**Kick-off: tracked underwater mine-clearing crawler**

Naval disposal teams and coastal clearance contractors need an unmanned crawler that drives off the beach, through the surf and along the bottom in search of buried ordnance. They fit their own search payloads and service it in the field. We plan 12 a year.

**Targets**
- Depth 100 m in sea water, IP68; sand, surf and salt.
- Footprint within 1,350 x 1,350 mm, height within 1,450 mm.
- Mass 177 kg ready to run, without payload: the launch gear's limit.
- Payload 91 kg while driving, 1,110 N static. Payload frames have four M8 posts at 270 x 300 mm.
- Nominal ground pressure in air below 5 kPa with payload.
- 170 mm of ground clearance over the middle 250 mm.
- Speed 2.5 km/h. Track pull 1.7 kN continuous and 3 kN for short spells.
- 6 h at an average of 640 W, from a 48 V supply on board.
- Holds on a 20° slipway without power.
- Recovery tow of 2.2 kN from behind; tether pull of 200 N.

**It carries** a forward sonar, camera, lamp, Doppler log and satellite receiver. The receiver must sit at least 1.1 m above ground, to get a fix while wading. Someone standing beside the machine must be able to stop it by hand.

**In the field**
- It must come apart for transport without tools, and must not go together the wrong way round in the dark.
- Batteries are changed on the beach with hand tools.

**Making it.** We have a general machine and fitting shop with welding and plastics work. Our regular suppliers cast, forge, mould, print, grind, cut and fold sheet, make circuit boards and coat metal.

---

**1. What the sea and the beach ask**

- Pressure: 1,025 kg/m³ x 9.81 x 100 m = 1.0 MPa on every dry housing.
- Pull: 1.7 kN over two tracks at a 150 mm pitch radius is 128 N m a side. The short 3 kN is 225 N m.
- Energy: 640 W x 6 h = 3.84 kWh.
- Slipway: at an estimated 284 kg with payload, 284 x 9.81 x sin 20° = 0.95 kN.

**2. Batteries in the tracks, not in a hull**

A central hull would hold both packs in one housing. Our pack is 196 mm high. Placed above the 170 mm clearance, its centre would be at 268 mm and its top at 366 mm, higher than the deck. Inside the track loops the packs' centres lie at 171 mm. So there are two self-contained pods, each with its own drive and pack, and a light bridge between them for deck and sensors. Steering is by the difference in track speed. There is no suspension, so shocks go into the frame.

**3. A bought belt sets the wheels**

Twenty-four belts a year do not pay for a belt mould. A 381 mm snowmobile belt of 37 pitches of 72.5 mm gives 2,786 N / (2 x 0.381 x 0.870 m) = 4.2 kPa. A 254 mm belt would give 6.3 kPa and fail. Thirteen teeth give the 150 mm pitch radius.

Sprockets, idler discs and slide rails are routed from HDPE, which runs on the belt's steel clips without lubricant. The discs are 20 mm thick at hub and rim, with a 10 mm web between; eight solid ones would weigh 3 kg more. If one sprocket took the whole 250 N m, its web would see 250,000 / (2π x 50² x 10) = 1.6 MPa of shear, which is little even for HDPE. The six sleeves press harder, at 250,000 / (6 x 35 x 12 x 15.5) = 6.4 MPa, against a yield of about 20. Steel sleeves take the screws' preload off the plastic. One sprocket screw stands 3° out of step, so a sprocket fits its hub one way only and both sprockets of a belt have their teeth in line.

**4. A drive wrapped round its own shaft**

Both sprockets sit on one through shaft, with 202 mm between them. A motor behind the shaft would need a second can: 103 mm of motor and two 12 mm walls make 127 mm, and only 112 mm is free ahead of the battery. Motor, brake and reducer are therefore hollow and lie round the shaft in one sealed can.

| | Continuous | Peak |
|---|---|---|
| Needed a side, before rail friction | 128 N m | 225 N m |
| Motor x 59 x 0.85 | 155 N m | 271 N m |
| Reducer | 150 N m | 300 N m |
| Drive rating | 145 N m | 250 N m |

- Speed: 2,950 / 59 = 50 rpm, or 2.8 km/h.
- Brake: 3 N m x 59 = 177 N m a side, which holds 2.4 kN at the tracks.
- Shaft: 316, in two 6206 bearings in the end caps, so belt tension bypasses the reducer. With half the peak torque to each sprocket, its keyed ends see about 70 MPa of shear. If one sprocket took it all, its end would see about 140 MPa and yield (316 yields in shear near 118), so shaft, keys and hubs must change to a stronger steel, such as duplex 1.4462 with about 260, and the even share has to be tested.
- Sealing: two 25 bar lip seals in each cap run on a renewable chromed sleeve, behind a skirt on the sprocket hub.

**5. Tension that a spanner can set**

Two M10 screws push the idler axle aft in slotted brackets, with 10 mm to take up and 30 mm to slacken. At peak pull the axle sees 2 x 250 / 0.15 = 3.3 kN, or 1.7 kN a side. Each end screw clamps its bracket between two washers: about 12 kN x 0.15 x 2 faces = 3.6 kN of friction. A notch in plates and brackets lets the spanner in with the battery in place.

**6. Keeping 10 bar out**

A tube round the battery's 156 x 184 mm room would need a 241 mm bore, and the bay is 208 mm high. So the pack is a rectangular case and lid, with 10 mm floors and 6 mm walls between ribs. With clamped edges the floor sees 0.5 x 1.0 x (156/10)² = 122 MPa, against a yield of about 240. The sharp foot of the wall is estimated at 175 MPa, without port holes; the pierced lid has yet to be worked out.

Castings would need patterns and leak checks for two dozen pairs a year, so both halves are milled from 6061-T6 billet. The deck box is made the same way, with a 15 mm lid. Camera and lamp housings are turned. Every pressure housing that we make has its own zinc anode.

**7. Pods that come off by hand**

Bolted flanges need tools. Spigots alone would be pried in their tubes. Each pod therefore slides two spigots into 40 x 40 x 4 mm cross beams, and a pair of diagonal struts at each joint takes the moment. Per joint, (1,110 + 255 N) / 4 = 341 N acts 197 mm from the spigot pin, against the struts' 50 mm lever: 1.3 kN a pair. Turning on the spot, at a friction of 0.6, adds 0.6 x 2,786 / 4 = 418 N at the ground, 206 mm below the pin: 1.7 kN a pair. If uneven ground loads only two joints, both double, to about 6 kN.

Eight ball lock pins free both pods. The front spigot is 72 mm long and the rear one 55 mm. A pin across each end of the rear beam stops a front spigot 15 mm short, so an upright pod cannot be pinned on the wrong side. One turned upside down would take every pin if spigot pins and strut pivots lay at the beams' middle height. They lie 4 mm lower, so its spigot holes stand 8 mm above those in the beam, and the struts end 6.6 mm short of its eyes.

**8. Deck, nose and mast**

An 8 mm deck on two 12 mm cheeks carries the box, the optics and the payload's four threads. The nose, one a machine and hollow with facets, is printed in PA12; it houses the Doppler log.

The mast is a 40 x 3 mm tube. A pull of 200 N at the upper eye, 703 mm above the top clamp, gives 141 N m / 3,003 mm³ = 47 MPa. Dowels carry this moment from clamps to foot and cheek. The mast also carries the sonar, the receiver and a stop button at 1,120 mm.

**9. Leads that pass through sand and water**

- No hand reaches the drive can with the pack in place. Its two leads are moulded into their glands and leave through the inner plate's window, over an edge trim.
- Each pod has one power lead and one signal lead to the deck box. The signal lead goes with the pod and lies in an open snap clip.
- Connectors have different inserts for each duty.
- The tether hangs from a bridle on two eyes, so its plug takes no pull.
- The stop button removes drive power and closes the brakes; navigation stays alive.

**Making: twelve machines from stock**

- Side plates, brackets, struts, handles: laser-cut, then drilled in jigs.
- Beams, rail carriers, mast: sawn and drilled.
- Sockets, spacers, mast clamps, battery halves, deck box and its lid: milled.
- Shafts, hubs, sleeves, drive cans and their caps, camera and lamp housings: turned. Seal and bush tracks are also ground and hard chromed.
- Side panels: 5052 sheet, laser-cut and folded.
- Bought: belts, motors, reducers, brakes, bearings, seals, cells, electronic modules, sensors, connectors, pins. The three circuit boards are our own layout.

**Assembly and service**

1. Build and wire the motor. Stack shaft, reducer and motor on the outer cap, slide on the can, wire it and close it.
2. Fill, wire and close the packs. Vacuum-test every housing that has a vacuum port.
3. Build the bridge: deck, cheeks, beams, struts, nose, box, optics, mast.
4. Build each pod on its inner plate: sockets, spacers, inner rails, drive, tensioner, outer plate, outer rails, battery runners, sprockets.
5. Slide the belt on, then fit the idlers with the axle forward. Tension it, slide in the pack and screw on the side panels.
6. Push the pods into the beams, pin them and plug the leads.

A pack comes out once its two plugs are pulled and its panels are off. A drive comes out only after belt and outer plate, because it sits inside the track. Whether crews can do that in the field is open; the buyer must say if a spare pod would serve.

**Check against the brief**

| Target | Verdict |
|---|---|
| 12 a year | Met: no piece that we make needs a mould or die |
| Footprint, height | Met: 1,219 x 1,214 mm, or 1,224 mm long at full belt take-up; 1,294 mm high |
| 177 kg | Missed: estimated 193 kg, 9% over. The billet battery housings alone are about 21 kg. 16 kg must come off. The rail carriers and side plates weigh about 16 kg together, and more machining may take a third of that; how much a frame without suspension can spare has to be worked out. The rest must come from the cells: 3.84 kWh at about 200 Wh/kg would weigh 19 kg instead of 31, but such cells burn more readily than our LiFePO4, so a closed pack needs a fire test; until a machine weighs in at 177 kg, none may hang from the launch gear |
| Payload | Post pattern met; 1,110 N to be proof-loaded. 91 kg while driving is not shown: it weighs 893 N, and deck, cheeks and joints must be calculated for the shocks on top |
| 100 m | To be tested; the battery halves are the most highly stressed. IP68, seal wear in sand and surf, and anode life in salt water also await tests |
| Ground pressure | Met: 4.2 kPa nominal |
| Clearance | Met: 190 mm over the middle 290 mm |
| Speed | Met: 2.8 km/h at rated motor speed |
| Pull | Met at the sprockets: 2 x 145 / 0.15 = 1.9 kN, and 2 x 250 / 0.15 = 3.3 kN at peak. The target cannot be meant at the ground, since 3 kN is more than the whole weight with payload, and a grip of 0.6 holds only 0.6 x 2,786 = 1.7 kN in air, whatever the drive. A friction of 0.15 on the lower rails would take 0.15 x 2,786 = 418 N and leave 1.5 and 2.9 kN, a miss: motor and reducer would then have to give 159 and 256 N m a side. Rail friction and grip on sand are still to be tested |
| 6 h at 640 W | To be tested: two 48 V, 40 Ah packs hold exactly 3.84 kWh, with no reserve for cold or age. The new cells must therefore hold more, at 1 kg for each 0.2 kWh |
| Slipway | Met by the brakes: 2.4 kN for 0.95 kN; grip to be tested |
| Tow 2.2 kN | To be tested; the eye is rated at 230 kg, only 3% more, and less for a slanting pull, so an M12 eye (340 kg) must replace it |
| Tether 200 N | Mast tube 47 MPa, against a yield of about 240; the dowelled foot to be tested |
| Receiver height | Met: 1,264 mm |
| Stop by hand | Button within reach, 472 mm in from the left edge and 746 mm from the right; the watchdog's software is still to be written and tested |
| Apart without tools | Met: eight pins, hand-locked plugs, open snap clips |
| One way only | Met: the keyed beam stops an upright pod on the wrong side, and one turned upside down meets neither the spigot pins' holes nor the struts. Left and right leads have the same plugs, which does no harm: both drives hang on one bus, and a clipped power lead is too short for the other side's socket |
| Battery change | Met with hand tools: twelve M5 screws a side. Cells and housing weigh 26 kg a pack, so two people must lift it |

The model below still has the heavy rail carriers and side plates, the heavy cells, the 316 shafts, keys and hubs, and the M10 eye. I will not release it until all are changed.

design.py (build123d, millimetres) builds the pieces and their assembly, and ends with product, the parts list, where each made piece names the folder of its shop programs. Its other words: bodies: what moves as one, the first standing still; joins: how the copies of a body hold; joints: a tree, each at 0 in the pose drawn; stops: copies that meet at the end of a range; couples: gears, screws, belts and cables; followers: pushed along until they touch; rolls: how it runs on the floor; cables: drawn only; order: each copy with the way it comes from, and how far; show: about six seconds of the product at work; along: threaded on before the wire is fixed; carries: the load of its use; yearly: how many are made in a year; spec: the ratings, loads, sizes and flows of such a product; drives: what moves each axis; tools: tool points with their payload; harnesses: wires and cables with their ends, holds and runs, cut to length; tolerances: datums, sizes and fits that matter, by piece. Part 1 of 4:

FILE: design.py
"""Amphibious mine-clearing crawler: two track pods and a bridge with deck, sensors and mast.

x is the crawler's right, y forward, z up. In a pod, u runs outward from the middle of the belt and w up from the axles.
"""

import math
from collections import defaultdict, namedtuple
from functools import cache
from itertools import pairwise, zip_longest

from build123d import *


# Belt
TRACK_X, AXLE_Y, BELT_W, BELT_T, LUG_H = 419, 435, 381, 8, 18
WHEEL_R, WHEEL_T, CROWN = 146, 20, 12
AXLE_Z, PITCH_R = WHEEL_R + BELT_T + LUG_H, WHEEL_R + BELT_T / 2
CROWN_R = (AXLE_Y**2 + CROWN**2) / (2 * CROWN)
CROWN_A = math.asin(AXLE_Y / CROWN_R)
ROWS, TEETH, TOOTH_H, TOOTH_ROOT, TOOTH_TIP = 37, 13, 10, 30, 20
ROW_U, WINDOW_W, BAR_L, BAR_H, CLIP_T, GUIDE_H = 111, 23, 32, 10.8, 1.2, 15
RIBS, RIB_PITCH, RIB_B, RIB_H = 9, 4.4, 3, 0.8  # fine cross ribs between two rows
TREADS = (  # the lugs of three rows in turn, from and to across the belt
    ((-189, -138), (-82, -24), (24, 82), (138, 189)),
    ((-186, -124), (-98, -42), (42, 98), (124, 186)),
    ((-189, -124), (-98, -62), (-30, 30), (62, 98), (124, 189)),
)

# Pod frame
PLATE_U, PLATE_T, PLATE_W, PLATE_REAR, PLATE_KNEE = 84, 8, 128, -290, 290
PLATE_OUT = PLATE_U + PLATE_T
SPACER_Y, SPACER_W, SPACER_H, SPACER_B, SPACER_FOOT, SPACER_SCREW = 160, 114, 20, 20, (20, 66), 25
SPACER_YS, BAY_W = (-SPACER_Y, 0, SPACER_Y), SPACER_W - SPACER_H / 2
SPACER_SCREW_YS = [y + s * SPACER_SCREW for y in SPACER_YS for s in (-1, 1)]
RAIL_T, RAIL_ROOT, RAIL_HEEL, RAIL_TIP, RAIL_BOLT_YS = 30, 285, 300, 320, (-275, 275)
SHOE_T, SHOE_SEAT, LIMITER_D, LIMITER_HEAD, SHOE_SCREW_YS = 20, 9, 8.5, (12.5, 1.5), (-240, -80, 80, 240)
RAIL_IN = BAY_W + SPACER_H
PANEL_RAIL_L, PANEL_RAIL_T, PANEL_RAIL_SINK, PANEL_RAIL_YS = 456, 36, 10, (-120, 120)
PANEL_U = PLATE_OUT + RAIL_T + PANEL_RAIL_T
PANEL_B, PANEL_H, PANEL_T, PANEL_LIP, PANEL_BEND, PANEL_SCREW = 140, 252, 2.5, 18, 2.5, 50
PANEL_YS = (-156, 0, 156)
CABLE_WINDOW, CABLE_WINDOW_R, WASH_OUT, WASH_OUT_Y = (340, 130), 30, (90, 120), 297
TRIM_H, TRIM_T, TRIM_TURN = 12, 2, 45  # the window's edge trim, and how far it follows the corners
DRAIN, DRAIN_AT = (36, 28), (-256, 84)
POD_ANODES = [(-220, 84), (220, 84)]

# Wheels
HUB_D, HUB_PCD, WASHER_D, PLAIN_WASHER_T = 46, 70, 38, 1.6
WASHER_T = 6  # an end washer spans the hub's bore under the full preload of its screw
ODD_SCREW_A = 3  # one screw of a sprocket is so many degrees out of step: it fits its hub one way only, and the teeth of a pair stand in line
DOWEL_D, DOWEL_BORE, DOWEL_L, DOWEL_FLANGE, DOWEL_SEAT, DOWEL_LEAD = 12, 6.4, 17, (16, 2), 1.5, 0.3  # steel sleeves round the wheel screws
WHEEL_IN, WHEEL_OUT = ROW_U - WHEEL_T / 2, ROW_U + WHEEL_T / 2
WHEEL_RECESS = (100, 244)  # from and to which diameter a disc's outer face is cut back to half its thickness
AXLE_D, AXLE_MID_D, AXLE_WASHER_D, AXLE_WASHER_T = 25, 32, 44, 4  # ISO 7089 M24 washers
BUSH_BORE, BUSH_D, BUSH_L, BUSH_FLANGE_D, BUSH_FLANGE_T, BUSH_FLOAT = 30, 34, 20, 40, 2, 0.2
JOURNAL_D, JOURNAL_L, JOURNAL_HEAD = BUSH_BORE - 0.3, 21, 5  # pressing closes the nylon bushes by 0.08 and soaking by 0.12
CHROME = 0.05  # journals and seal tracks are ground under size and plated up to it
IDLER_SEAL_D, IDLER_SEAL_B = 42, 4
IDLER_FROM = PLATE_U + AXLE_WASHER_T
IDLER_MID = IDLER_FROM + JOURNAL_HEAD + JOURNAL_L
IDLER_TO = 2 * IDLER_MID - IDLER_FROM
IDLER_HUB_HALF, AXLE_END = JOURNAL_L + JOURNAL_HEAD - 0.5, IDLER_TO - 1
TAKE_UP, SLACKEN = 10, 30
BRACKET_T, BRACKET_H, BRACKET_FRONT, BRACKET_REAR = 10, 132, -236, -478
BRACKET_SCREWS = [(y, w) for y in (-250, -275) for w in (-55, -35, 35, 55)]
SPANNER_WAY = 48  # a notch in plates and brackets, to the jack screws and their nuts
JACK_U, JACK_BAR_Y, JACK_BAR_T, JACK_BAR_H, JACK_BAR_SCREW, JACK_PITCH = 56, -300, 24, 44, 14, 1.5
JACK_L, JACK_SEAT_D, JACK_SEAT, JACK_TIP = 150, 10.5, 2.5, 0.75  # the tip sinks so far into the cone of its seat
JACK_BAR_HALF = PLATE_U - BRACKET_T

# Drive, along u
RATIO, MOTOR_RPM = 59, 2950
CAN_D, CAN_BORE, CAN_HALF, CAN_PCD = 184, 160, 72, 172
CAN_FLAT, CAN_FLAT_FROM, CAN_FLAT_TO, PORT_U, PORT_SIDE, VENT_U = 87, -62, -2, -46, 17, -16
ANODE_FLAT, ANODE_FLAT_FROM, ANODE_FLAT_TO, CAN_ANODE_US = 91.5, 8, 56, (20, 44)
CAP_FACE, CAP_BOSS, CAP_GROOVE, CAP_NOSE_D, CAP_NOSE = 63, 70, (154.6, 64, 68.7), 56, 97
BEARING_B, SEAL_U, SEAL_B, TRACK_D, SLEEVE_BORE, SHAFT_CORD, SHAFT_GROOVE = 16, 82.5, 7, 35, 28, 1.5, (25.7, 90, 92)
HUB_FROM, HUB_SEAT, HUB_TO, SHAFT_END, LABYRINTH = 93, 98, 138, 137.7, 0.75
REDUCER_D, REDUCER_FROM, REDUCER_PCD, REDUCER_NOSE_D, MOTOR_PILOT = 140, 23, 126, 80, 6
MOTOR_D, STACK_FROM, STACK_TO, WINDING, MOTOR_FLANGE, MOTOR_END, MOTOR_CUP_D, MOTOR_PCD = 85, -24, 6, 5.5, 13, -33, 103, 94
SHIELD_FACE, ROTOR_BEARINGS, ROTOR_END_D, ROTOR_END = -40, (13, -38), 43, 31.5
BRAKE_PILOT, BRAKE_BACK, ENCODER_U, ENCODER_B = (70, 1.5), -55, -61.5, 6
LEAD_R, LEAD_B, READER_R, READER_A, SERVO_R, SERVO_A, PROBE_R = 55, 16, 37, 270, 63.5, 120, 74.5
READER_SCREW, READER_EAR, SERVO_SCREW, SERVO_H, PROBE, PROBE_SCREW = 11, 3, 18, 33, (6, 14, 4), 4
END_FLOAT = 0.2  # of each shaft's outer rings between their shoulders
# DIN 6885 keys: width, height, length, middle, keyway floor
HUB_KEY, REDUCER_KEY, ROTOR_KEY = (8, 7, 36, 117.5, 8.5), (10, 8, 25, 44.5, 12.5), (3, 3, 8, (26, -47), 19.7)

# Battery: X along the pod, Z inward from the floor of the case
CELL_ROOM_L, CELL_ROOM_B, CELL_ROOM_R = 409, 156, 12
CASE_H, CASE_FLOOR, CASE_WALL, CASE_RIM, CASE_FLANGE, CASE_RIB, CASE_LEAD_IN = 102, 10, 6, 20, 14, 20, 6  # the ribs carry the sea's pressure, and the wall only spans between them
CASE_RIB_ROOT = 12
CASE_HALF_B = CELL_ROOM_B / 2 + CASE_RIM
PACK_Y = 6  # ahead of its guide, so that a pack turned end for end meets the outer plate
HANDLE_XS = [y / 2 - PACK_Y for y in PANEL_YS[::2]]
RUNNER_XS = [y - PACK_Y for y in SPACER_YS[::2]]
HANDLE_T, HANDLE_H, HANDLE_BAR, HANDLE_GRIP, HANDLE_FOOT, CASE_FIXING = 12, 51, 13, 120, 12, 85
BUFFER_H, BUFFER_SEAT, BUFFER_SQUEEZE, PACK_ANODE = 20, 5.6, 1, (-210, 0)
BATTERY_U = PANEL_U - BUFFER_H + BUFFER_SQUEEZE
RUNNER_B, RUNNER_T, RUNNER_RAMP, RUNNER_STOP, RUNNER_SCREW_US, SILL_SCREW_U = 20, 5, 14, 16, (-40, 50), 133
GUIDE_B, GUIDE_T, GUIDE_NOSE, GUIDE_TIP_B, GUIDE_SLOT, BAY_PLAY = 18, 12, 30, 5, (20, 8), 4
PACK_W = CASE_HALF_B + RUNNER_T - BAY_W
CELLS, CELL_T, CELL_B, CELL_H, PAD_T = 15, 26, 148, 120, 8
STACK_Z, SHELF_Z, SHELF_T, SHELF_SCREW = 15.5, 142, 6, (198, 56)
SHELF_TOP = SHELF_Z + SHELF_T
PACK_DRIVE_X, PACK_DECK_X, PACK_VENT_X = 24, -116, 134
PLUS_POST, MINUS_POST, SENSE_POST = (175, 45), (130, -45), (-175, -45)
FUSE_AT, CONTACTOR_AT, MONITOR_AT, PACK_PROBES = (95, 45), (-10, 45), (-65, -42), ((45, -74), (-75, 74))
MONITOR_L, MONITOR_B, BOARD_T, BOARD_INSET, BOARD_LIFT = 120, 60, 1.6, 4.5, 4
UNIT_SCREW = 17
CORD, GROOVE_W, GROOVE_H, GROOVE_LAND = 3.53, 4.7, 2.7, 2.5  # AS568 200-series face seal

# Bridge
BEAM_Y, BEAM_Z, BEAM_S, BEAM_WALL, BEAM_HALF = 215, 210, 40, 4, 240
BEAM_END = BEAM_HALF - 0.75  # the sawn ends stand clear of the sockets' shoulders, and the pins place the pods
BEAM_SCREW, KEY_PIN_X, KEY_PIN_D = 9.5, 180, 6
SPIGOT_PIN_X = 222  # a pin through beam and spigot closes each strut's triangle
PIVOT_DROP = 4  # spigot pins and strut pivots lie so far below the beams' middle, and a pod turned upside down meets neither
PIVOT_Z = BEAM_Z - PIVOT_DROP
BALL_SEAT_D = 11.2  # countersinks in the beams, into which the balls of the 10 x 40 lock pins open
PIN_Z, PIN_D, STRUT_TOP_X, STRUT_B, STRUT_T = 95, 10, 160, 40, 4.76  # struts of 3/16 inch plate
STRUT_L = math.hypot(BEAM_HALF - STRUT_TOP_X, PIVOT_Z - PIN_Z)
SOCKET_REACH = TRACK_X - PLATE_OUT - BEAM_HALF
SOCKET_T, SOCKET_POST, SOCKET_EYE, SPIGOT_S, SOCKET_SCREWS = 36, 26, 17, 31.6, (95, 152, 210)
# Length and width. The front spigot enters first and locates the pod; the rear one floats fore and aft, and is short enough for the key pin
FRONT_SPIGOT, REAR_SPIGOT, SPIGOT_TAPER = (72, SPIGOT_S), (55, 29), (15, 5)
PIN_SHANK, PIN_MOUTH, PIN_GRIP, PIVOT_THREAD = PIN_D - 0.05, 13, 50, 13  # lock pins and ISO 7379 shoulder screws, in reamed holes
CHEEK_X, CHEEK_T, CHEEK_FRONT, CHEEK_CHORD = 94, 12, 300, 24
CHEEK_WINDOWS = ((-105, 170), (85, 170))
CHEEK_ANODE = (240, 290)
CLIP_YS, CLIP_REACH, CLIP_BAND, POD_LEAD_D, LOG_CLIP_Y = (20, -85), 12, 2, 8, 160
CLIP_MOUTH, CLIP_FLARE = 6.5, 25  # of the snap clips
DECK_L, DECK_B, DECK_T, DECK_Z = 660, 305, 8, 350
DECK_UNDER, BEAM_TOP = DECK_Z - DECK_T, BEAM_Z + BEAM_S / 2
DECK_SCREW_YS = (-310, -270, -230, 125, 255)
PAYLOAD_HOLES = [(x, y) for x in (-25, 25) for y in (-300, -250, 200, 250)]  # for light instruments
POST_X, POST_YS = 135, (-250, 50)  # a heavy payload stands over box and camera on four posts
SHACKLE_D, SHACKLE_YS = 12, (-205, 105)  # for lifting and lashing
NOSE_L, NOSE_ROOT_B, NOSE_TIP_B, NOSE_TIP_H, NOSE_WALL, NOSE_FACET = 225, 290, 140, 40, 4, 6
NOSE_H, NOSE_BACK = DECK_UNDER - BEAM_TOP, DECK_L / 2 - CHEEK_FRONT
NOSE_SCREWS = [(x, -12) for x in (-130, -72, 72, 130)]
NOSE_STAY_Z = BEAM_TOP + 16
DRUM_D, DRUM_Y, DRUM_BOSS, LOG_D, LOG_H, LOG_PCD, LOG_LEAD_Z, LOG_WAY = 124, 40, (32, 26), 106, 35, 60, -26, 28

# Deck box, about the middle of its underside
BOX_Y, BOX_ROOM_B, BOX_ROOM_L, BOX_ROOM_R, BOX_WALL, BOX_H, BOX_FLOOR, LID_T = -40, 158, 258, 14, 16, 64, 10, 15
BOX_HALF_B, BOX_HALF_L = BOX_ROOM_B / 2 + BOX_WALL, BOX_ROOM_L / 2 + BOX_WALL
BOX_FEET = [(x, y) for x in (-70, 70) for y in (-135, 135)]
BOX_ANODE = (-BOX_HALF_B, 40, BOX_H / 2)
LEDGE_B, TRAY_Z, TRAY_T, WALL_PORT_Z, FLOOR_PORT_Y = 66, 16, 4, 40, -40
TRAY_TOP = TRAY_Z + TRAY_T
TRAY_SCREWS = [(-60, -114), (60, -114), (-10, 119), (45, 116)]
BOX_PORTS = {  # mouth, the way out and the kind of connector
    "sonar": ((-52, -BOX_HALF_L, WALL_PORT_Z), (0, -1, 0), "Signal"),
    "receiver": ((0, -BOX_HALF_L, WALL_PORT_Z), (0, -1, 0), "Receiver"),
    "tether": ((52, -BOX_HALF_L, WALL_PORT_Z), (0, -1, 0), "Pair"),
    "camera": ((-BOX_HALF_B, -66, WALL_PORT_Z), (-1, 0, 0), "Signal"),
    "lamp": ((BOX_HALF_B, -66, WALL_PORT_Z), (1, 0, 0), "Lamp"),
    "stop": ((-BOX_HALF_B, -108, WALL_PORT_Z), (-1, 0, 0), "Stop"),
    "charge": ((-BOX_HALF_B, -18, WALL_PORT_Z), (-1, 0, 0), "Charge"),
    "payload": ((0, BOX_HALF_L, WALL_PORT_Z), (0, 1, 0), "Payload"),
    "payload data": ((-45, BOX_HALF_L, WALL_PORT_Z + 6), (0, 1, 0), "Signal"),
    "left drive": ((-63, FLOOR_PORT_Y, 0), (0, 0, -1), "Drive"),
    "left pack": ((-21, FLOOR_PORT_Y, 0), (0, 0, -1), "Pack"),
    "right pack": ((21, FLOOR_PORT_Y, 0), (0, 0, -1), "Pack"),
    "right drive": ((63, FLOOR_PORT_Y, 0), (0, 0, -1), "Drive"),
    "log": ((-20, -113, 0), (0, 0, -1), "Signal"),
}
SPARE_PORTS = ("charge", "payload", "payload data")
SWITCH_PORT = ((45, BOX_HALF_L, WALL_PORT_Z + 6), (0, 1, 0), "Pair")
CONTROL_AT, CONTROL_L, CONTROL_B = (0, 14), 148, 70
DIODE_Y, THERMAL_PAD = -7, (60, 20, 5)  # the control board's row of pack diodes, and the pad under it
TRAY_UNITS = {  # middle and size
    "Network switch": ((-26, -80), (84, 36, 10)),
    "Tether modem": ((46, -80), (52, 36, 10)),
    "Computer": ((-45, 88), (44, 66, 14)),
    "Converter": ((-1, 83), (37, 58, 13)),
    "Inertial unit": ((43, 80), (44, 52, 20)),
}

# Camera and lamp: z forward from the housing's front face. Each has its anode on a rear face
Optic = namedtuple("Optic", "at d pcd bright glass aperture outside inside clamps clamp_d module_pcd anode")
CAMERA = Optic((-108, 333, 416), 110, 98, 6, 86, 66, ((76, -195, -150), (100, -150, -20), (110, -20, 0)), ((0, -195, -185), (50, -185, -24), (72, -24, 0)), (-50, -110), 100, 62, (0, 28.5, -195))
LAMP = Optic((108, 345, 402), 96, 84, 4, 72, 56, ((56, -115, -34), (96, -34, 0)), ((0, -115, -105), (40, -105, -20), (60, -20, 0)), (-62,), 56, 50, (-31, -22, -34))
BEZEL_SCREWS = 12
CAMERA_SEAMS, SEAM_B, SEAM_H, SEAM_BREAK = (-34, -80, -134), 2, 0.6, 0.3
BEZEL_T, GLASS_T, GASKET_T, GASKET_SET = 15, 8, 2, 1.6
COLLAR_T, COLLAR_WALL, COLLAR_FOOT, COLLAR_SLIT, COLLAR_LUG = 12, 5, 25, 3, 10

# Mast
MAST_X, MAST_Y, MAST_D, MAST_WALL, MAST_FROM, MAST_TO = -137, -360, 40, 3, 238, 1258
CLAMP_B, CLAMP_DEEP, CLAMP_T, CLAMP_SCREW, SEAT_SCREW, CLAMP_GAP = 62, 25, 24, 25, 18, 1
FOOT_T, FOOT_CLAMP_ZS, FOOT_SCREWS = 12, (254, 328), ((-316, 258), (-316, 322), (-275, 290))
# ISO 2338 dowels carry the tether's moment from the seats to the foot and on to the cheek. They are pressed in the foot and slide in the others
FOOT_PIN_D, FOOT_PIN_L, FOOT_PIN_SLIP, SEAT_PIN, SEAT_PIN_Z, CHEEK_PINS = 6, 16, 6.05, 24, -6.5, ((-270, 250), (-294, 330))
FOOT_PIN_POSITION = 0.02  # of the holes in foot and cheek, so that any mast goes on any bridge
SONAR_Z, SONAR_B, SONAR_H, SONAR_T, SONAR_REACH, ARM_T = 611, 160, 90, 45, 232, 8
SONAR_X, SONAR_CLAMP_UP, SONAR_PORT_X = SONAR_B / 2 - SONAR_REACH, 28, 50
SONAR_SCREWS = [(x, z) for x in (-60, 60) for z in (-30, 30)]
EYE_ZS, EYE_REACH, TETHER_TIE_Z, TETHER_CLIP = (1043, 930), 13, 890, (58, -323)
STOP_Z, STOP_FOOT, STOP_BODY_D, STOP_BODY_H = 1120, 5, 26, 28
HEAD_D, HEAD_T, HEAD_SCREW, HEAD_PIN, RECEIVER_S, RECEIVER_H = 78, 6, 26, 15, 60, 30
FLOAT_AT, FLOAT_WAY, FLOAT_L, FLOAT_D, TETHER_D = (-445, -385, 757), (-0.64, 0, -0.77), 134, 84, 8
WHIPPING_D, WHIPPING_L = 13, 16

UP, DOWN, FORE, AFT, RIGHT, LEFT = (0, 0, 1), (0, 0, -1), (0, 1, 0), (0, -1, 0), (1, 0, 0), (-1, 0, 0)
ON_BASE = (Align.CENTER, Align.CENTER, Align.MIN)
COARSE = {3: 0.5, 4: 0.7, 5: 0.8, 6: 1, 8: 1.25, 10: 1.5}
CLEARANCE = {3: 3.4, 4: 4.5, 5: 5.5, 6: 6.6, 8: 9}
REAM_STOCK = 0.2
EDGE_BREAK = 0.5  # on cut edges that a hand meets, where the piece is too large to tumble

# Zinc anodes, on bare metal. Lids, caps and bezels share their housing's through their screws, whose seats are bare too
Anode = namedtuple("Anode", "name d top screw length head seat thread")
ANODE_H, ANODE, SMALL_ANODE = 12, Anode("Anode", 30, 26, 6, 16, 12, 8, 9.5), Anode("Small anode", 18, 16, 4, 10, 8.5, 4.5, 6.6)

# Wet-mate connectors. Each kind has its own insert, so that a plug enters no socket of another duty
Shell = namedtuple("Shell", "d pitch flats body sleeve o_ring")
SLIM, MICRO = Shell(11.113, 1.27, 19, 13, 24, 14), Shell(12.7, 1.27, 19, 16, 24, 14)  # 7/16-20 and 1/2-20 UNF, on AS568-015
HEAVY = Shell(15.875, 1.411, 24, 20, 28, 17.2)  # 5/8-18 UNF, on AS568-017
CONNECTORS = {
    "Lamp": (SLIM, 2), "Stop": (SLIM, 4), "Power": (HEAVY, 2), "Payload": (HEAVY, 3),
    "Pair": (MICRO, 2), "Receiver": (MICRO, 3), "Drive": (MICRO, 4), "Charge": (MICRO, 5), "Pack": (MICRO, 6), "Signal": (MICRO, 8),
}
VENT_D, VENT_PITCH = 10, 1  # M10 x 1


# Holes, rings of points and turned outlines

Bore = namedtuple("Bore", "at along d depth through thread sink cone reamed", defaults=(None, None, None, False))


def plain(points, along, d, depth, sink=None, cone=None):
    """Through holes; sink is a counterbore's diameter and depth, cone a countersink's diameter."""
    return tuple(Bore(tuple(p), along, d, depth, True, None, sink, cone) for p in points)


def blind(points, along, d, depth):
    return tuple(Bore(tuple(p), along, d, depth, False) for p in points)


def reamed(holes):
    return tuple(hole._replace(reamed=True) for hole in holes)


def deburred(holes):
    """Tapped holes that stay open to the hand have their mouths chamfered."""
    return tuple(hole._replace(cone=hole.thread[0] + 2 * EDGE_BREAK) for hole in holes)


def tapped(points, along, d, depth, through=False, pitch=None, sink=None):
    """Tapped holes; blind ones are drilled three pitches deeper than their thread."""
    pitch = pitch or COARSE[d]
    return tuple(Bore(tuple(p), along, round(d - pitch + 0.01, 1), depth if through else depth + 3 * pitch, through, (d, pitch, depth), sink) for p in points)


def port(kind, at, along, wall):
    shell = CONNECTORS[kind][0]
    return tapped([at], along, shell.d, wall, True, shell.pitch)


def anode_holes(anode, points, along):
    return tapped(points, along, anode.screw, anode.thread)


def drill(holes):
    """Cuts the holes into the part that is being built."""
    tools = []
    for hole in holes:
        mouth = Plane(hole.at, z_dir=hole.along)
        tool = Solid.make_cylinder(hole.d / 2, hole.depth, mouth)
        if not hole.through:
            tool += Solid.make_cone(hole.d / 2, 0, 0.3 * hole.d, mouth.offset(hole.depth))
        for wider in filter(None, (hole.thread, hole.sink)):
            tool += Solid.make_cylinder(wider[0] / 2, wider[-1], mouth)
        if hole.cone:
            tool += Solid.make_cone(hole.cone / 2, hole.d / 2, (hole.cone - hole.d) / 2, mouth)
        tools.append(tool)
    if tools:
        add(tools, mode=Mode.SUBTRACT)


def rim_edges(part, *ends):
    """The edges of a part's underside (0) and top (-1)."""
    return [edge for end in ends for edge in part.faces().sort_by(Axis.Z)[end].edges()]


def polar(r, degrees, *z):
    return (r * math.cos(math.radians(degrees)), r * math.sin(math.radians(degrees)), *z)


def circle_of(count, pcd, z, start=0):
    return [polar(pcd / 2, start + 360 * k / count, z) for k in range(count)]


def corners(x, y):
    return [(-x, -y), (x, -y), (x, y), (-x, y)]


def level(points, z):
    return [(x, y, z) for x, y in points]


def shifted(points, by):
    return [(x + by[0], y + by[1]) for x, y in points]


def turned_outline(outside, inside=(), lead=0.5):
    """The half section (r, z) of steps (d, from, to), with a lead-in chamfer on each outer corner."""
    inside = inside or ((0, outside[0][1], outside[-1][2]),)
    sharp = [Vector(d / 2, z) for d, *ends in outside for z in ends] + [Vector(d / 2, z) for d, *ends in inside for z in ends][::-1]
    points = []
    for before, here, after in zip(sharp[-1:] + sharp, sharp, sharp[1:] + sharp[:1]):
        a, b = here - before, after - here
        if here.X and a.cross(b).Z > 0:
            points += [here - a.normalized() * lead, here + b.normalized() * lead]
        else:
            points.append(here)
    return [(p.X, p.Y) for p in points]


def half_section(points):
    with BuildSketch(Plane.XZ) as section:
        with BuildLine():
            Polyline(*points, close=True)
        make_face()
    return section.sketch


def turned(outside, inside=(), lead=0.5):
    return half_section(turned_outline(outside, inside, lead))


def ring_section(bore, d, z0, z1):
    return half_section([(bore / 2, z0), (d / 2, z0), (d / 2, z1), (bore / 2, z1)])


def grown(length, width, radius, by):
    """Sizes of a rounded rectangle, offset outward."""
    return length + 2 * by, width + 2 * by, radius + by


def rim_screws(length, width, radius, out, xs, ys):
    """Screws round a rounded opening: along its sides and in its corners."""
    slant = (radius + out) * math.sqrt(0.5) - radius
    sides = [(x, s * (width / 2 + out)) for x in xs for s in (-1, 1)] + [(s * (length / 2 + out), y) for y in ys for s in (-1, 1)]
    return sides + corners(length / 2 + slant, width / 2 + slant)


def seal_groove(room, z):
    with BuildSketch(Plane.XY.offset(z)) as groove:
        RectangleRounded(*grown(*room, GROOVE_LAND + GROOVE_W))
        RectangleRounded(*grown(*room, GROOVE_LAND), mode=Mode.SUBTRACT)
    return groove.sketch


# Belt


def belt_rows(phase=0, ahead=0):
    """The place of each cross bar on the belt's inner face, z pointing out of the loop; or a part of a pitch and a length further on."""
    wrap, crown = PITCH_R * (math.pi - CROWN_A), 2 * CROWN_A * (CROWN_R + PITCH_R)
    rows = []
    for k in range(ROWS):
        s = (k + phase) * (2 * wrap + crown + 2 * AXLE_Y) / ROWS + ahead
        if s < wrap:
            y, z, r, a = AXLE_Y, 0, WHEEL_R, s / PITCH_R
        elif s < wrap + crown:
            y, z, r, a = 0, CROWN - CROWN_R, CROWN_R + WHEEL_R, math.pi - CROWN_A + (s - wrap) / (CROWN_R + PITCH_R)
        elif s < 2 * wrap + crown:
            y, z, r, a = -AXLE_Y, 0, WHEEL_R, math.pi + CROWN_A + (s - wrap - crown) / PITCH_R
        else:
            y, z, r, a = s - 2 * wrap - crown - AXLE_Y, 0, WHEEL_R, 0
        rows.append(Plane((0, y + r * math.sin(a), z - r * math.cos(a)), x_dir=RIGHT, z_dir=(0, math.sin(a), -math.cos(a))).location)
    return rows


def belt_loop(r):
    y, z = AXLE_Y + r * math.sin(CROWN_A), r * math.cos(CROWN_A)
    with BuildSketch(Plane.YZ) as loop:
        with BuildLine():
            Line((-AXLE_Y, -r), (AXLE_Y, -r))
            ThreePointArc((AXLE_Y, -r), (AXLE_Y + r, 0), (y, z))
            ThreePointArc((y, z), (0, r + CROWN), (-y, z))
            ThreePointArc((-y, z), (-AXLE_Y - r, 0), (-AXLE_Y, -r))
        make_face()
    return loop.sketch


def tread_row(lugs):
    """One cross rod in its rubber, with its two clips, the tread lugs and the two guide lugs."""
    root, guide = BELT_T - 2, ROW_U + WINDOW_W / 2
    with BuildPart() as row:
        with BuildSketch(Plane.YZ):
            Polygon((-12, root), (12, root), (6, BAR_H - 0.3), (-6, BAR_H - 0.3), align=None)
        extrude(amount=BELT_W / 2 - 1, both=True)
        with Locations((-ROW_U, 0), (ROW_U, 0)):
            Box(WINDOW_W, BAR_L, BAR_H, align=ON_BASE)
            Box(WINDOW_W - 1, BAR_L - 6, BAR_H + CLIP_T, align=ON_BASE)
        for a, b in lugs:
            with BuildSketch(Plane.XY.offset(root)):
                with Locations(((a + b) / 2, 0)):
                    Rectangle(b - a, 16)
            extrude(amount=LUG_H + 2, taper=13)
            with Locations((a + 11, 3, root), (b - 11, -3, root)):
                Cone(9, 5, LUG_H + 2, align=ON_BASE)
        for side in (-1, 1):
            with BuildSketch(Plane.YZ.offset(side * guide)):
                Polygon((-15, 3), (-8, -GUIDE_H), (8, -GUIDE_H), (15, 3), align=None)
            extrude(amount=side * 18)
    return row.part


def ribbed_loop():
    ribs = [at for k in range(RIBS) for at in belt_rows(0.5, (k - RIBS // 2) * RIB_PITCH)]
    with BuildSketch(Plane.YZ) as rib:
        Polygon((-RIB_B / 2, BELT_T - RIB_H / 2), (RIB_B / 2, BELT_T - RIB_H / 2), (0, BELT_T + RIB_H), align=None)
    return belt_loop(WHEEL_R + BELT_T) + [at * rib.sketch for at in ribs]


@cache
def make_belt():
    treads = [tread_row(lugs) for lugs in TREADS]
    with BuildPart() as carcass:
        extrude(Pos(-BELT_W / 2, 0) * (ribbed_loop() - belt_loop(WHEEL_R)), BELT_W, dir=RIGHT)
        with Locations((-ROW_U, 0), (ROW_U, 0)):
            Box(WINDOW_W, 4 * AXLE_Y, 4 * WHEEL_R, mode=Mode.SUBTRACT)
    return carcass.part + [at * treads[k % len(treads)] for k, at in enumerate(belt_rows())]


# Pod frame: plates and rails lie with X forward and Y up

PLATE_FACE = PLATE_T / 2
DRIVE_SCREWS = [(AXLE_Y + x, y) for x, y, _ in circle_of(6, REDUCER_PCD, 0)]
SOCKET_HOLES = [(y, z - AXLE_Z) for y in (-BEAM_Y, BEAM_Y) for z in SOCKET_SCREWS]
CELL_ROOM = (CELL_ROOM_L, CELL_ROOM_B, CELL_ROOM_R)
SPACER_SCREWS, RAIL_BOLTS, PANEL_RAIL_SCREWS = ([(y, w) for y in ys for w in (-SPACER_W, SPACER_W)] for ys in (SPACER_SCREW_YS, RAIL_BOLT_YS, PANEL_RAIL_YS))
OUTER_PLATE_HOLES = plain(level(BRACKET_SCREWS + SPACER_SCREWS + RAIL_BOLTS, PLATE_FACE), DOWN, CLEARANCE[6], PLATE_T)
INNER_PLATE_HOLES = OUTER_PLATE_HOLES + tapped(level(POD_ANODES, PLATE_FACE), DOWN, 6, PLATE_T, through=True)


def side_plate_outline():
    nose, knee = Vector(AXLE_Y, 0), Vector(PLATE_KNEE, PLATE_W)
    reach = knee - nose
    y, w = polar(CAN_D / 2, math.degrees(math.atan2(reach.Y, reach.X) - math.acos(CAN_D / 2 / reach.length)))
    with BuildSketch() as outline:
        with BuildLine():
            Polyline((AXLE_Y + y, w), (PLATE_KNEE, PLATE_W), (PLATE_REAR, PLATE_W), (PLATE_REAR, -PLATE_W), (PLATE_KNEE, -PLATE_W), (AXLE_Y + y, -w))
            ThreePointArc((AXLE_Y + y, -w), (AXLE_Y + CAN_D / 2, 0), (AXLE_Y + y, w))
        make_face()
        fillet(outline.vertices().filter_by_position(Axis.X, PLATE_REAR, PLATE_KNEE), 20)
        with Locations(nose):
            Circle(CAP_BOSS / 2 + 0.2, mode=Mode.SUBTRACT)
        with Locations((WASH_OUT_Y, 0)):  # sand is hosed out from behind the drive here
            RectangleRounded(*WASH_OUT, 25, mode=Mode.SUBTRACT)
        with Locations((PLATE_REAR, 0)):
            RectangleRounded(2 * (BRACKET_FRONT - PLATE_REAR), SPANNER_WAY, 6, mode=Mode.SUBTRACT)
        with Locations(*[(DRAIN_AT[0], s * DRAIN_AT[1]) for s in (-1, 1)]):
            RectangleRounded(*DRAIN, 8, mode=Mode.SUBTRACT)
        with Locations(*DRIVE_SCREWS):
            Circle(CLEARANCE[8] / 2, mode=Mode.SUBTRACT)
    return outline.sketch


@cache
def make_outer_plate(holes=OUTER_PLATE_HOLES):
    with BuildPart() as plate:
        extrude(side_plate_outline(), PLATE_FACE, both=True)
        with BuildSketch():  # the battery slides through
            with Locations((PACK_Y, 0)):
                RectangleRounded(CELL_ROOM_L + 2 * (CASE_RIM + BAY_PLAY), 2 * BAY_W + 1, 30)
        extrude(amount=PLATE_FACE, both=True, mode=Mode.SUBTRACT)
        drill(holes)
    return plate.part


@cache
def make_inner_plate(holes=INNER_PLATE_HOLES):
    with BuildPart() as plate:
        extrude(side_plate_outline(), PLATE_FACE, both=True)
        with BuildSketch():
            RectangleRounded(*CABLE_WINDOW, CABLE_WINDOW_R)
            with Locations(*SOCKET_HOLES):
                Circle(CLEARANCE[8] / 2)
        extrude(amount=PLATE_FACE, both=True, mode=Mode.SUBTRACT)
        drill(holes)
    return plate.part


@cache
def make_edge_trim():
    """In the inner plate's coordinates: it covers the front edge of the window, round which the drive's leads bend."""
    edge, corner = CABLE_WINDOW[0] / 2, CABLE_WINDOW[1] / 2 - CABLE_WINDOW_R
    with BuildPart() as trim:
        with BuildSketch(Plane.XZ.offset(-corner)) as channel:
            with Locations((edge - TRIM_T + TRIM_H / 2, 0)):
                Rectangle(TRIM_H, PLATE_T + 2 * TRIM_T)
            with Locations((edge + TRIM_H / 2, 0)):
                Rectangle(TRIM_H, PLATE_T, mode=Mode.SUBTRACT)
            fillet(channel.vertices().group_by(Axis.X)[0], TRIM_T)
            chamfer(channel.vertices().group_by(Axis.X)[-1].sort_by(Axis.Y)[1:3], TRIM_T / 2)
        extrude(amount=corner)
        revolve(channel.sketch, Axis((edge - CABLE_WINDOW_R, corner, 0), UP), TRIM_TURN)
        mirror(about=Plane.XZ)
    return trim.part


FRAME_SPACER_HOLES = tapped([(u, 0, SPACER_H / 2) for u in RUNNER_SCREW_US], DOWN, 4, 11) + tuple(
    hole for s in (-1, 1) for hole in tapped([(s * PLATE_U, t * SPACER_SCREW, 0) for t in (-1, 1)], (-s, 0, 0), 6, 13.5)
)


@cache
def make_frame_spacer(holes=FRAME_SPACER_HOLES):
    """X is u; a runner or the guide of the battery lies on its top."""
    with BuildPart() as spacer:
        with BuildSketch() as outline:
            Rectangle(2 * PLATE_U, SPACER_B)
            with GridLocations(2 * PLATE_U - SPACER_FOOT[0], 1, 2, 1):
                Rectangle(*SPACER_FOOT)
            fillet(outline.vertices().filter_by_position(Axis.Y, -SPACER_B, SPACER_B), 12)
        extrude(amount=SPACER_H / 2, both=True)
        drill(holes)
    return spacer.part


RAIL_U = PLATE_OUT + RAIL_T / 2
RAIL_CARRIER_HOLES = (
    plain([(y, 0, RAIL_T / 2) for y in (*SPACER_SCREW_YS, *RAIL_BOLT_YS)], DOWN, CLEARANCE[6], RAIL_T)
    + tapped([(y, 0, RAIL_T / 2) for y in PANEL_RAIL_YS], DOWN, 8, 17)
    + tapped([(y, SPACER_H / 2, ROW_U - RAIL_U) for y in SHOE_SCREW_YS], AFT, 6, 12)
)


@cache
def make_rail_carrier():
    """Backs a slide rail over its length, on its +Y face; the frame's screws clamp metal only."""
    with BuildPart() as carrier:
        Box(2 * RAIL_ROOT, SPACER_H, RAIL_T)
        drill(RAIL_CARRIER_HOLES)
    return carrier.part


def rail_holes(top):
    """Wide enough for the plastic to grow in the sun."""
    return plain([(y, top, 0) for y in SHOE_SCREW_YS], AFT, LIMITER_D + 1.5, top - RAIL_IN, (LIMITER_HEAD[0] + 1.5, top - RAIL_IN - SHOE_SEAT))


LOWER_RAIL_HOLES, UPPER_RAIL_HOLES = rail_holes(WHEEL_R), rail_holes(WHEEL_R + CROWN)


@cache
def make_rail_limiter():
    """Takes a screw's preload off the plastic rail."""
    with BuildPart() as limiter:
        revolve(turned(((LIMITER_D, -SHOE_SEAT, 0), (LIMITER_HEAD[0], 0, LIMITER_HEAD[1])), lead=0.3), Axis.Z)
        Hole(DOWEL_BORE / 2)
    return limiter.part


@cache
def make_lower_rail(holes=LOWER_RAIL_HOLES):
    half = [(RAIL_HEEL, RAIL_IN), (RAIL_TIP, WHEEL_R - 8), (RAIL_ROOT, WHEEL_R)]
    with BuildPart() as rail:
        with BuildSketch() as outline:
            Polygon(*half, *[(-y, w) for y, w in half[::-1]], align=None)
            fillet(outline.vertices(), 3)
        extrude(amount=SHOE_T / 2, both=True)
        drill(holes)
    return rail.part


@cache
def make_upper_rail(holes=UPPER_RAIL_HOLES):
    tip = CROWN - CROWN_R + math.sqrt((CROWN_R + WHEEL_R) ** 2 - RAIL_TIP**2)
    with BuildPart() as rail:
        with BuildSketch() as outline:
            with BuildLine():
                Polyline((-RAIL_TIP, tip), (-RAIL_HEEL, RAIL_IN), (RAIL_HEEL, RAIL_IN), (RAIL_TIP, tip))
                ThreePointArc((RAIL_TIP, tip), (0, WHEEL_R + CROWN), (-RAIL_TIP, tip))
            make_face()
            fillet(outline.vertices(), 6)
        extrude(amount=SHOE_T / 2, both=True)
        drill(holes)
    return rail.part


PANEL_RAIL_HOLES = (
    plain([(y, 0, PANEL_RAIL_T) for y in PANEL_RAIL_YS], DOWN, CLEARANCE[8], PANEL_RAIL_T, (14, PANEL_RAIL_SINK))
    + tapped([(y + s * PANEL_SCREW, 0, PANEL_RAIL_T) for y in PANEL_YS for s in (-1, 1)], DOWN, 5, 12)
    + blind([(y, 0, 0) for y in SPACER_SCREW_YS], UP, 13, 5)  # over the heads of the frame's screws
    + tapped([(y, -SPACER_H / 2, SILL_SCREW_U - PLATE_OUT - RAIL_T) for y in SPACER_YS[::2]], FORE, 4, 10)
)


@cache
def make_panel_rail(holes=PANEL_RAIL_HOLES):
    with BuildPart() as rail:
        Box(PANEL_RAIL_L, SPACER_H, PANEL_RAIL_T, align=ON_BASE)
        drill(holes)
    return rail.part


RUNNER_CONE, RUNNER_SUNK = 11, 1.02  # the screws' heads lie below the wearing face
BATTERY_RUNNER_HOLES = plain([(u, RUNNER_T, 0) for u in (*RUNNER_SCREW_US, SILL_SCREW_U)], AFT, CLEARANCE[4], RUNNER_T, cone=RUNNER_CONE)


@cache
def make_battery_runner(holes=BATTERY_RUNNER_HOLES):
    """X is u: a ramp at the bay's mouth, one level way, and the step that stops the pack."""
    back, stop, mouth = 0.5 - PLATE_U, BATTERY_U - 2 * CASE_H, PANEL_U - 0.5
    with BuildPart() as runner:
        with BuildSketch() as outline:
            top = RUNNER_T + RUNNER_STOP
            Polygon((back, 0), (mouth, 0), (mouth, 1.5), (mouth - RUNNER_RAMP, RUNNER_T), (stop, RUNNER_T), (stop, top), (back, top), align=None)
            fillet(outline.vertices().sort_by_distance((stop, RUNNER_T))[0], 4.5)
        extrude(amount=RUNNER_B / 2, both=True)
        drill(holes)
    return runner.part


BATTERY_GUIDE_HOLES = plain([(u, 0, GUIDE_T) for u in RUNNER_SCREW_US], DOWN, CLEARANCE[4], GUIDE_T, cone=RUNNER_CONE)


@cache
def make_battery_guide(holes=BATTERY_GUIDE_HOLES):
    """One narrow key under the middle of the pack, which therefore cannot skew."""
    tip = PANEL_U - RUNNER_RAMP
    half = [(BATTERY_U - 2 * CASE_H, GUIDE_B / 2), (tip - GUIDE_NOSE, GUIDE_B / 2), (tip, GUIDE_TIP_B / 2)]
    with BuildPart() as guide:
        with BuildSketch() as outline:
            Polygon(*[(u, -y) for u, y in half], *half[::-1], align=None)
            fillet(outline.vertices(), 2.5)
        extrude(amount=GUIDE_T)
        drill(holes)
    return guide.part


@cache
def make_side_panel():
    """A channel whose two lips stand outward."""
    with BuildPart() as panel:
        with BuildSketch(Plane.XZ) as section:
            Rectangle(PANEL_B, PANEL_LIP, align=(Align.CENTER, Align.MIN))
            with Locations((0, PANEL_T)):
                Rectangle(PANEL_B - 2 * PANEL_T, PANEL_LIP, align=(Align.CENTER, Align.MIN), mode=Mode.SUBTRACT)
            fillet(section.vertices().group_by(Axis.Y)[1], PANEL_BEND)
            fillet(section.vertices().group_by(Axis.Y)[0], PANEL_BEND + PANEL_T)
        extrude(amount=PANEL_H / 2, both=True)
        with Locations(*corners(PANEL_SCREW, SPACER_W)):
            Hole(CLEARANCE[5] / 2)
    return panel.part


# Wheels and tensioner


def wheel_screws(z, odd=0):
    """A wheel's six screws; the first is odd degrees out of step."""
    return [polar(HUB_PCD / 2, 30 + 60 * k + (0 if k else odd), z) for k in range(6)]


SPROCKET_HOLES, IDLER_DISC_HOLES = (
    plain(wheel_screws(WHEEL_T / 2, odd), DOWN, DOWEL_D, WHEEL_T, (DOWEL_FLANGE[0] + 1, WHEEL_T + seat - DOWEL_L)) for seat, odd in ((DOWEL_SEAT, ODD_SCREW_A), (0, 0))
)


@cache
def make_sprocket(holes=SPROCKET_HOLES):
    root, tip = WHEEL_R - 2, WHEEL_R + TOOTH_H - 0.4
    with BuildPart() as sprocket:
        with BuildSketch() as outline:
            Circle(WHEEL_R)
            with PolarLocations(0, TEETH, 180 / TEETH):
                Polygon((root, -TOOTH_ROOT / 2), (tip, -TOOTH_TIP / 2), (tip, TOOTH_TIP / 2), (root, TOOTH_ROOT / 2), align=None)
            fillet([v for v in outline.vertices() if abs(v.Y) > 1], 4.5)
            Circle(HUB_D / 2 + 0.1, mode=Mode.SUBTRACT)
        extrude(amount=WHEEL_T / 2, both=True)
        revolve(ring_section(*WHEEL_RECESS, 0, WHEEL_T), Axis.Z, mode=Mode.SUBTRACT)
        drill(holes)
    return sprocket.part


@cache
def make_idler_disc(holes=IDLER_DISC_HOLES):
    with BuildPart() as disc:
        Cylinder(WHEEL_R, WHEEL_T)
        Hole(HUB_D / 2 + 0.1)
        revolve(ring_section(*WHEEL_RECESS, -WHEEL_T, 0), Axis.Z, mode=Mode.SUBTRACT)
        drill(holes)
    return disc.part


WHEEL_SLEEVE = ((DOWEL_D - 0.04, -DOWEL_L, 0), (DOWEL_FLANGE[0], 0, DOWEL_FLANGE[1]))


@cache
def make_wheel_sleeve():
    """Takes the screw's preload off the plastic; seated in a sprocket's hub, it is the dowel that drives."""
    with BuildPart() as sleeve:
        revolve(turned(WHEEL_SLEEVE, lead=DOWEL_LEAD), Axis.Z)
        Hole(DOWEL_BORE / 2)
    return sleeve.part


SPROCKET_HUB = (  # its skirt runs round the cap's nose and keeps sand from the seals
    ((90, HUB_FROM, WHEEL_IN), (HUB_D, WHEEL_IN, HUB_TO)),
    ((CAP_NOSE_D + 2 * LABYRINTH, HUB_FROM, HUB_SEAT), (AXLE_D, HUB_SEAT, HUB_TO)),
)
SPROCKET_HUB_HOLES = tapped(wheel_screws(WHEEL_IN, ODD_SCREW_A), DOWN, 6, WHEEL_IN - HUB_FROM, through=True, sink=(DOWEL_D, DOWEL_SEAT))
HUB_KEYWAY_TO = AXLE_D / 2 + 3.3


@cache
def make_sprocket_hub():
    with BuildPart() as hub:
        revolve(turned(*SPROCKET_HUB), Axis.Z)
        Box(HUB_KEYWAY_TO, HUB_KEY[0], HUB_TO, align=(Align.MIN, Align.CENTER, Align.MIN), mode=Mode.SUBTRACT)
        drill(SPROCKET_HUB_HOLES)
    return hub.part


IDLER_FLANGE_TO, BUSH_SEAT = WHEEL_OUT + 6, JOURNAL_L - BUSH_FLOAT - BUSH_FLANGE_T
IDLER_HUB_FROM, BUSHES_FROM, BUSHES_TO, IDLER_HUB_TO = (IDLER_MID + u for u in (-IDLER_HUB_HALF, -BUSH_SEAT, BUSH_SEAT, IDLER_HUB_HALF))
IDLER_HUB = (
    ((HUB_D, IDLER_HUB_FROM, WHEEL_OUT), (82, WHEEL_OUT, IDLER_FLANGE_TO), (HUB_D, IDLER_FLANGE_TO, IDLER_HUB_TO)),
    ((IDLER_SEAL_D, IDLER_HUB_FROM, BUSHES_FROM), (BUSH_D, BUSHES_FROM, BUSHES_TO), (IDLER_SEAL_D, BUSHES_TO, IDLER_HUB_TO)),
)
IDLER_HUB_HOLES = tapped(wheel_screws(IDLER_FLANGE_TO), DOWN, 6, IDLER_FLANGE_TO - WHEEL_OUT, through=True)


@cache
def make_idler_hub():
    with BuildPart() as hub:
        revolve(turned(*IDLER_HUB), Axis.Z)
        drill(IDLER_HUB_HOLES)
    return hub.part


def unplated(d, stock):
    """A chromed diameter before plating, with stock on each side for grinding."""
    return round(d + 2 * (stock - CHROME), 2)


def idler_sleeve_steps(stock=0):
    top = JOURNAL_L + JOURNAL_HEAD
    return ((unplated(JOURNAL_D, stock), 0, JOURNAL_L), (unplated(TRACK_D, stock), JOURNAL_L, top)), ((AXLE_D, 0, top),), 0.4 + stock / 2


@cache
def make_idler_sleeve():
    """The hard, renewable track of a bush and, on its head, of a seal. Two meet in each idler, and the axle's end screw clamps them and the bracket."""
    with BuildPart() as sleeve:
        revolve(turned(*idler_sleeve_steps()), Axis.Z)
    return sleeve.part


@cache
def make_axle_washer():
    with BuildPart() as washer:
        Cylinder(AXLE_WASHER_D / 2, AXLE_WASHER_T, align=ON_BASE)
        Hole(AXLE_D / 2)
    return washer.part

@cache
def make_end_washer():
    with BuildPart() as washer:
        Cylinder(WASHER_D / 2, WASHER_T, align=ON_BASE)
        Hole(CLEARANCE[8] / 2)
    return washer.part


AXLE_SHOULDER, AXLE_SEAT_D = JACK_BAR_HALF - AXLE_WASHER_T, AXLE_D - 0.04
IDLER_AXLE = ((AXLE_SEAT_D, -AXLE_END, -AXLE_SHOULDER), (AXLE_MID_D, -AXLE_SHOULDER, AXLE_SHOULDER), (AXLE_SEAT_D, AXLE_SHOULDER, AXLE_END))
IDLER_AXLE_HOLES = (
    tapped([(0, 0, AXLE_END)], DOWN, 8, 19)
    + tapped([(0, 0, -AXLE_END)], UP, 8, 19)
    + blind([(AXLE_MID_D / 2, 0, u) for u in (-JACK_U, JACK_U)], LEFT, JACK_SEAT_D, JACK_SEAT)
)


@cache
def make_idler_axle():
    with BuildPart() as axle:
        revolve(turned(IDLER_AXLE), Axis.Z)
        drill(IDLER_AXLE_HOLES)
    return axle.part


JACK_BAR_SCREWS = [(JACK_BAR_Y, w) for w in (-JACK_BAR_SCREW, JACK_BAR_SCREW)]
IDLER_BRACKET_HOLES = tapped(level(BRACKET_SCREWS, BRACKET_T / 2), DOWN, 6, BRACKET_T, through=True) + plain(level(JACK_BAR_SCREWS, BRACKET_T / 2), DOWN, CLEARANCE[8], BRACKET_T)


@cache
def make_idler_bracket(holes=IDLER_BRACKET_HOLES):
    half = [(BRACKET_FRONT, BRACKET_H / 2), (JACK_BAR_Y, BRACKET_H / 2), (BRACKET_REAR, 30)]
    with BuildPart() as bracket:
        with BuildSketch() as outline:
            Polygon(*half, *[(y, -w) for y, w in half[::-1]], align=None)
            fillet(outline.vertices(), 10)
            with Locations((-AXLE_Y + (SLACKEN - TAKE_UP) / 2, 0)):
                SlotCenterToCenter(SLACKEN + TAKE_UP, AXLE_D + 0.3, mode=Mode.SUBTRACT)
            with Locations((BRACKET_FRONT, 0)):
                RectangleRounded(2 * (BRACKET_FRONT - JACK_BAR_Y) - JACK_BAR_T, SPANNER_WAY, 4, mode=Mode.SUBTRACT)
        extrude(amount=BRACKET_T / 2, both=True)
        drill(holes)
    return bracket.part


JACK_BAR_HOLES = tapped([(u, 0, JACK_BAR_T / 2) for u in (-JACK_U, JACK_U)], DOWN, 10, JACK_BAR_T, through=True) + tuple(
    hole for s in (-1, 1) for hole in tapped([(s * JACK_BAR_HALF, w, 0) for _, w in JACK_BAR_SCREWS], (-s, 0, 0), 8, 18)
)


@cache
def make_jack_bar(holes=JACK_BAR_HOLES):
    with BuildPart() as bar:
        Box(2 * JACK_BAR_HALF, JACK_BAR_H, JACK_BAR_T)
        drill(holes)
    return bar.part


# Drive: Z is u, X points aft

DRIVE_HOUSING = (((CAN_D, -CAN_HALF, CAN_HALF),), ((CAN_BORE, -CAN_HALF, CAN_HALF),), 1)
DRIVE_PORTS = {"Power": (CAN_FLAT, PORT_SIDE, PORT_U), "Drive": (CAN_FLAT, -PORT_SIDE, PORT_U)}
DRIVE_VENT = (CAN_FLAT, 0, VENT_U)
DRIVE_PORT_HOLES = tuple(port(kind, at, LEFT, 11)[0] for kind, at in DRIVE_PORTS.items()) + tapped([DRIVE_VENT], LEFT, VENT_D, 8, True, VENT_PITCH)
CAN_FLATS = ((CAN_FLAT, CAN_FLAT_FROM, CAN_FLAT_TO), (ANODE_FLAT, ANODE_FLAT_FROM, ANODE_FLAT_TO))  # the penetrators seal on one, and the anodes lie on the other
CAN_ANODES = [(ANODE_FLAT, 0, u) for u in CAN_ANODE_US]
DRIVE_SIDE_HOLES = DRIVE_PORT_HOLES + anode_holes(SMALL_ANODE, CAN_ANODES, LEFT)
DRIVE_END_HOLES = tapped(circle_of(6, CAN_PCD, CAN_HALF, 30), DOWN, 5, 12) + tapped(circle_of(6, CAN_PCD, -CAN_HALF, 30), UP, 5, 12)


@cache
def make_drive_housing():
    with BuildPart() as housing:
        revolve(turned(*DRIVE_HOUSING), Axis.Z)
        for flat, start, stop in CAN_FLATS:
            with Locations((flat, 0, start)):
                Box(10, CAN_D, stop - start, align=(Align.MIN, Align.CENTER, Align.MIN), mode=Mode.SUBTRACT)
        drill(DRIVE_SIDE_HOLES + DRIVE_END_HOLES)
    return housing.part


CAP_FROM, CAP_SINK, BEARING_TO = CAP_FACE - 2, 5.5, CAP_FACE + BEARING_B
CAP_SHOULDER = BEARING_TO + END_FLOAT / 2
DRIVE_CAP = (
    ((CAN_BORE - 0.12, CAP_FROM, CAN_HALF), (CAN_D, CAN_HALF, PLATE_U), (CAP_BOSS, PLATE_U, PLATE_OUT), (CAP_NOSE_D, PLATE_OUT, CAP_NOSE)),
    # the reducer's pilot, the sliding H7 seat of a 6206 bearing, its relief, the sleeve's way and the seat of two 35 x 47 seals
    ((REDUCER_D + 0.1, CAP_FROM, CAP_FACE), (62.02, CAP_FACE, CAP_SHOULDER), (54, CAP_SHOULDER, SEAL_U - 2), (TRACK_D + 1.5, SEAL_U - 2, SEAL_U), (47, SEAL_U, CAP_NOSE)),
)
DRIVE_CAP_HOLES = (
    plain(circle_of(6, CAN_PCD, PLATE_U, 30), DOWN, CLEARANCE[5], PLATE_U - CAN_HALF, (9, CAP_SINK))
    + tapped(circle_of(6, REDUCER_PCD, PLATE_U), DOWN, 8, 12.5)
    + tapped(circle_of(2, CAN_PCD, PLATE_U), DOWN, 5, PLATE_U - CAN_HALF, through=True)  # two of its own screws jack the cap off here
    + tapped(circle_of(6, REDUCER_PCD, CAP_FACE, 30), UP, 6, 13)
)


@cache
def make_drive_cap():
    with BuildPart() as cap:
        revolve(turned(*DRIVE_CAP), Axis.Z)
        revolve(ring_section(CAP_GROOVE[0], CAN_BORE, *CAP_GROOVE[1:]), Axis.Z, mode=Mode.SUBTRACT)
        drill(DRIVE_CAP_HOLES)
    return cap.part


SHAFT_SEATS = ((30.01, CAP_FACE, BEARING_TO - 0.3), (SLEEVE_BORE - 0.03, BEARING_TO - 0.3, HUB_SEAT - 0.5), (AXLE_D - 0.03, HUB_SEAT - 0.5, SHAFT_END))  # of bearing, sleeve and hub
DRIVE_SHAFT = (*[(d, -b, -a) for d, a, b in SHAFT_SEATS[::-1]], (35, -CAP_FACE, CAP_FACE), *SHAFT_SEATS)
DRIVE_SHAFT_HOLES = tapped([(0, 0, SHAFT_END)], DOWN, 8, 19) + tapped([(0, 0, -SHAFT_END)], UP, 8, 19)
KEYWAYS = [(width, length + width * square, side * middle, floor) for side, square, (width, _, length, middle, floor) in ((-1, False, HUB_KEY), (1, True, REDUCER_KEY), (1, False, HUB_KEY))]


@cache
def make_drive_shaft():
    with BuildPart() as shaft:
        revolve(turned(DRIVE_SHAFT), Axis.Z)
        for side in (-1, 1):
            revolve(ring_section(SHAFT_GROOVE[0], TRACK_D, *(side * z for z in SHAFT_GROOVE[1:])), Axis.Z, mode=Mode.SUBTRACT)
        for width, length, middle, floor in KEYWAYS:
            with BuildSketch(Plane((floor, 0, middle), x_dir=UP, z_dir=RIGHT)):
                SlotOverall(length, width)
            extrude(amount=width, mode=Mode.SUBTRACT)
        drill(DRIVE_SHAFT_HOLES)
    return shaft.part


def sleeve_steps(stock=0):
    return ((unplated(TRACK_D, stock), BEARING_TO, HUB_SEAT),), ((SLEEVE_BORE, BEARING_TO, HUB_SEAT),), 0.8 + stock / 2


@cache
def make_seal_sleeve():
    """The seals' hard, renewable track; the hub clamps it against the bearing."""
    with BuildPart() as sleeve:
        revolve(turned(*sleeve_steps()), Axis.Z)
    return sleeve.part


@cache
def make_shaft_o_ring():
    with BuildPart() as ring:
        Torus((SHAFT_GROOVE[0] + SHAFT_CORD) / 2, SHAFT_CORD / 2)
    return ring.part


def tangent_pair(r, degrees, half, z):
    return [tuple((Rot(0, 0, degrees) * Pos(r, t, z)).position) for t in (-half, half)]


FRONT_SEAT, REAR_SEAT = ((z, z + 7) for z in ROTOR_BEARINGS)
NOSE_RELIEF, MOTOR_RIM = REDUCER_FROM - 1.5, REDUCER_FROM + MOTOR_PILOT
MOTOR_HOUSING = (
    ((MOTOR_CUP_D, MOTOR_END, MOTOR_FLANGE), (CAN_BORE - 4, MOTOR_FLANGE, MOTOR_RIM)),
    (
        (MOTOR_D + 0.05, MOTOR_END, STACK_TO),  # the stator's seat
        (81.4, STACK_TO, FRONT_SEAT[0]),  # room for its winding
        (58.02, *FRONT_SEAT),  # the sliding seat of a 6809 bearing
        (54, FRONT_SEAT[1], NOSE_RELIEF),
        (REDUCER_NOSE_D + 1, NOSE_RELIEF, REDUCER_FROM),
        (REDUCER_D + 0.04, REDUCER_FROM, MOTOR_RIM),  # the H7 pilot on the reducer's ground ring
    ),
)
SERVO_SCREWS = tangent_pair(SERVO_R, SERVO_A, SERVO_SCREW, MOTOR_FLANGE)
MOTOR_HOUSING_HOLES = (
    plain(circle_of(6, REDUCER_PCD, REDUCER_FROM, 30), DOWN, CLEARANCE[6], REDUCER_FROM - MOTOR_FLANGE)
    + tapped([(x, y, REDUCER_FROM) for x, y, _ in SERVO_SCREWS], DOWN, 3, REDUCER_FROM - MOTOR_FLANGE, through=True)
    + tapped(circle_of(4, MOTOR_PCD, MOTOR_END, 45), UP, 4, 10)
)


@cache
def make_motor_housing():
    with BuildPart() as housing:
        revolve(turned(*MOTOR_HOUSING), Axis.Z)
        with Locations((-MOTOR_PCD / 2, 0, MOTOR_END)):  # the phase leads leave here
            Box(20, LEAD_B + 1, STACK_FROM - MOTOR_END, align=ON_BASE, mode=Mode.SUBTRACT)
        drill(MOTOR_HOUSING_HOLES)
    return housing.part


SHIELD_BACK, SHIELD_SHOULDER = SHIELD_FACE - BRAKE_PILOT[1], REAR_SEAT[0] - END_FLOAT
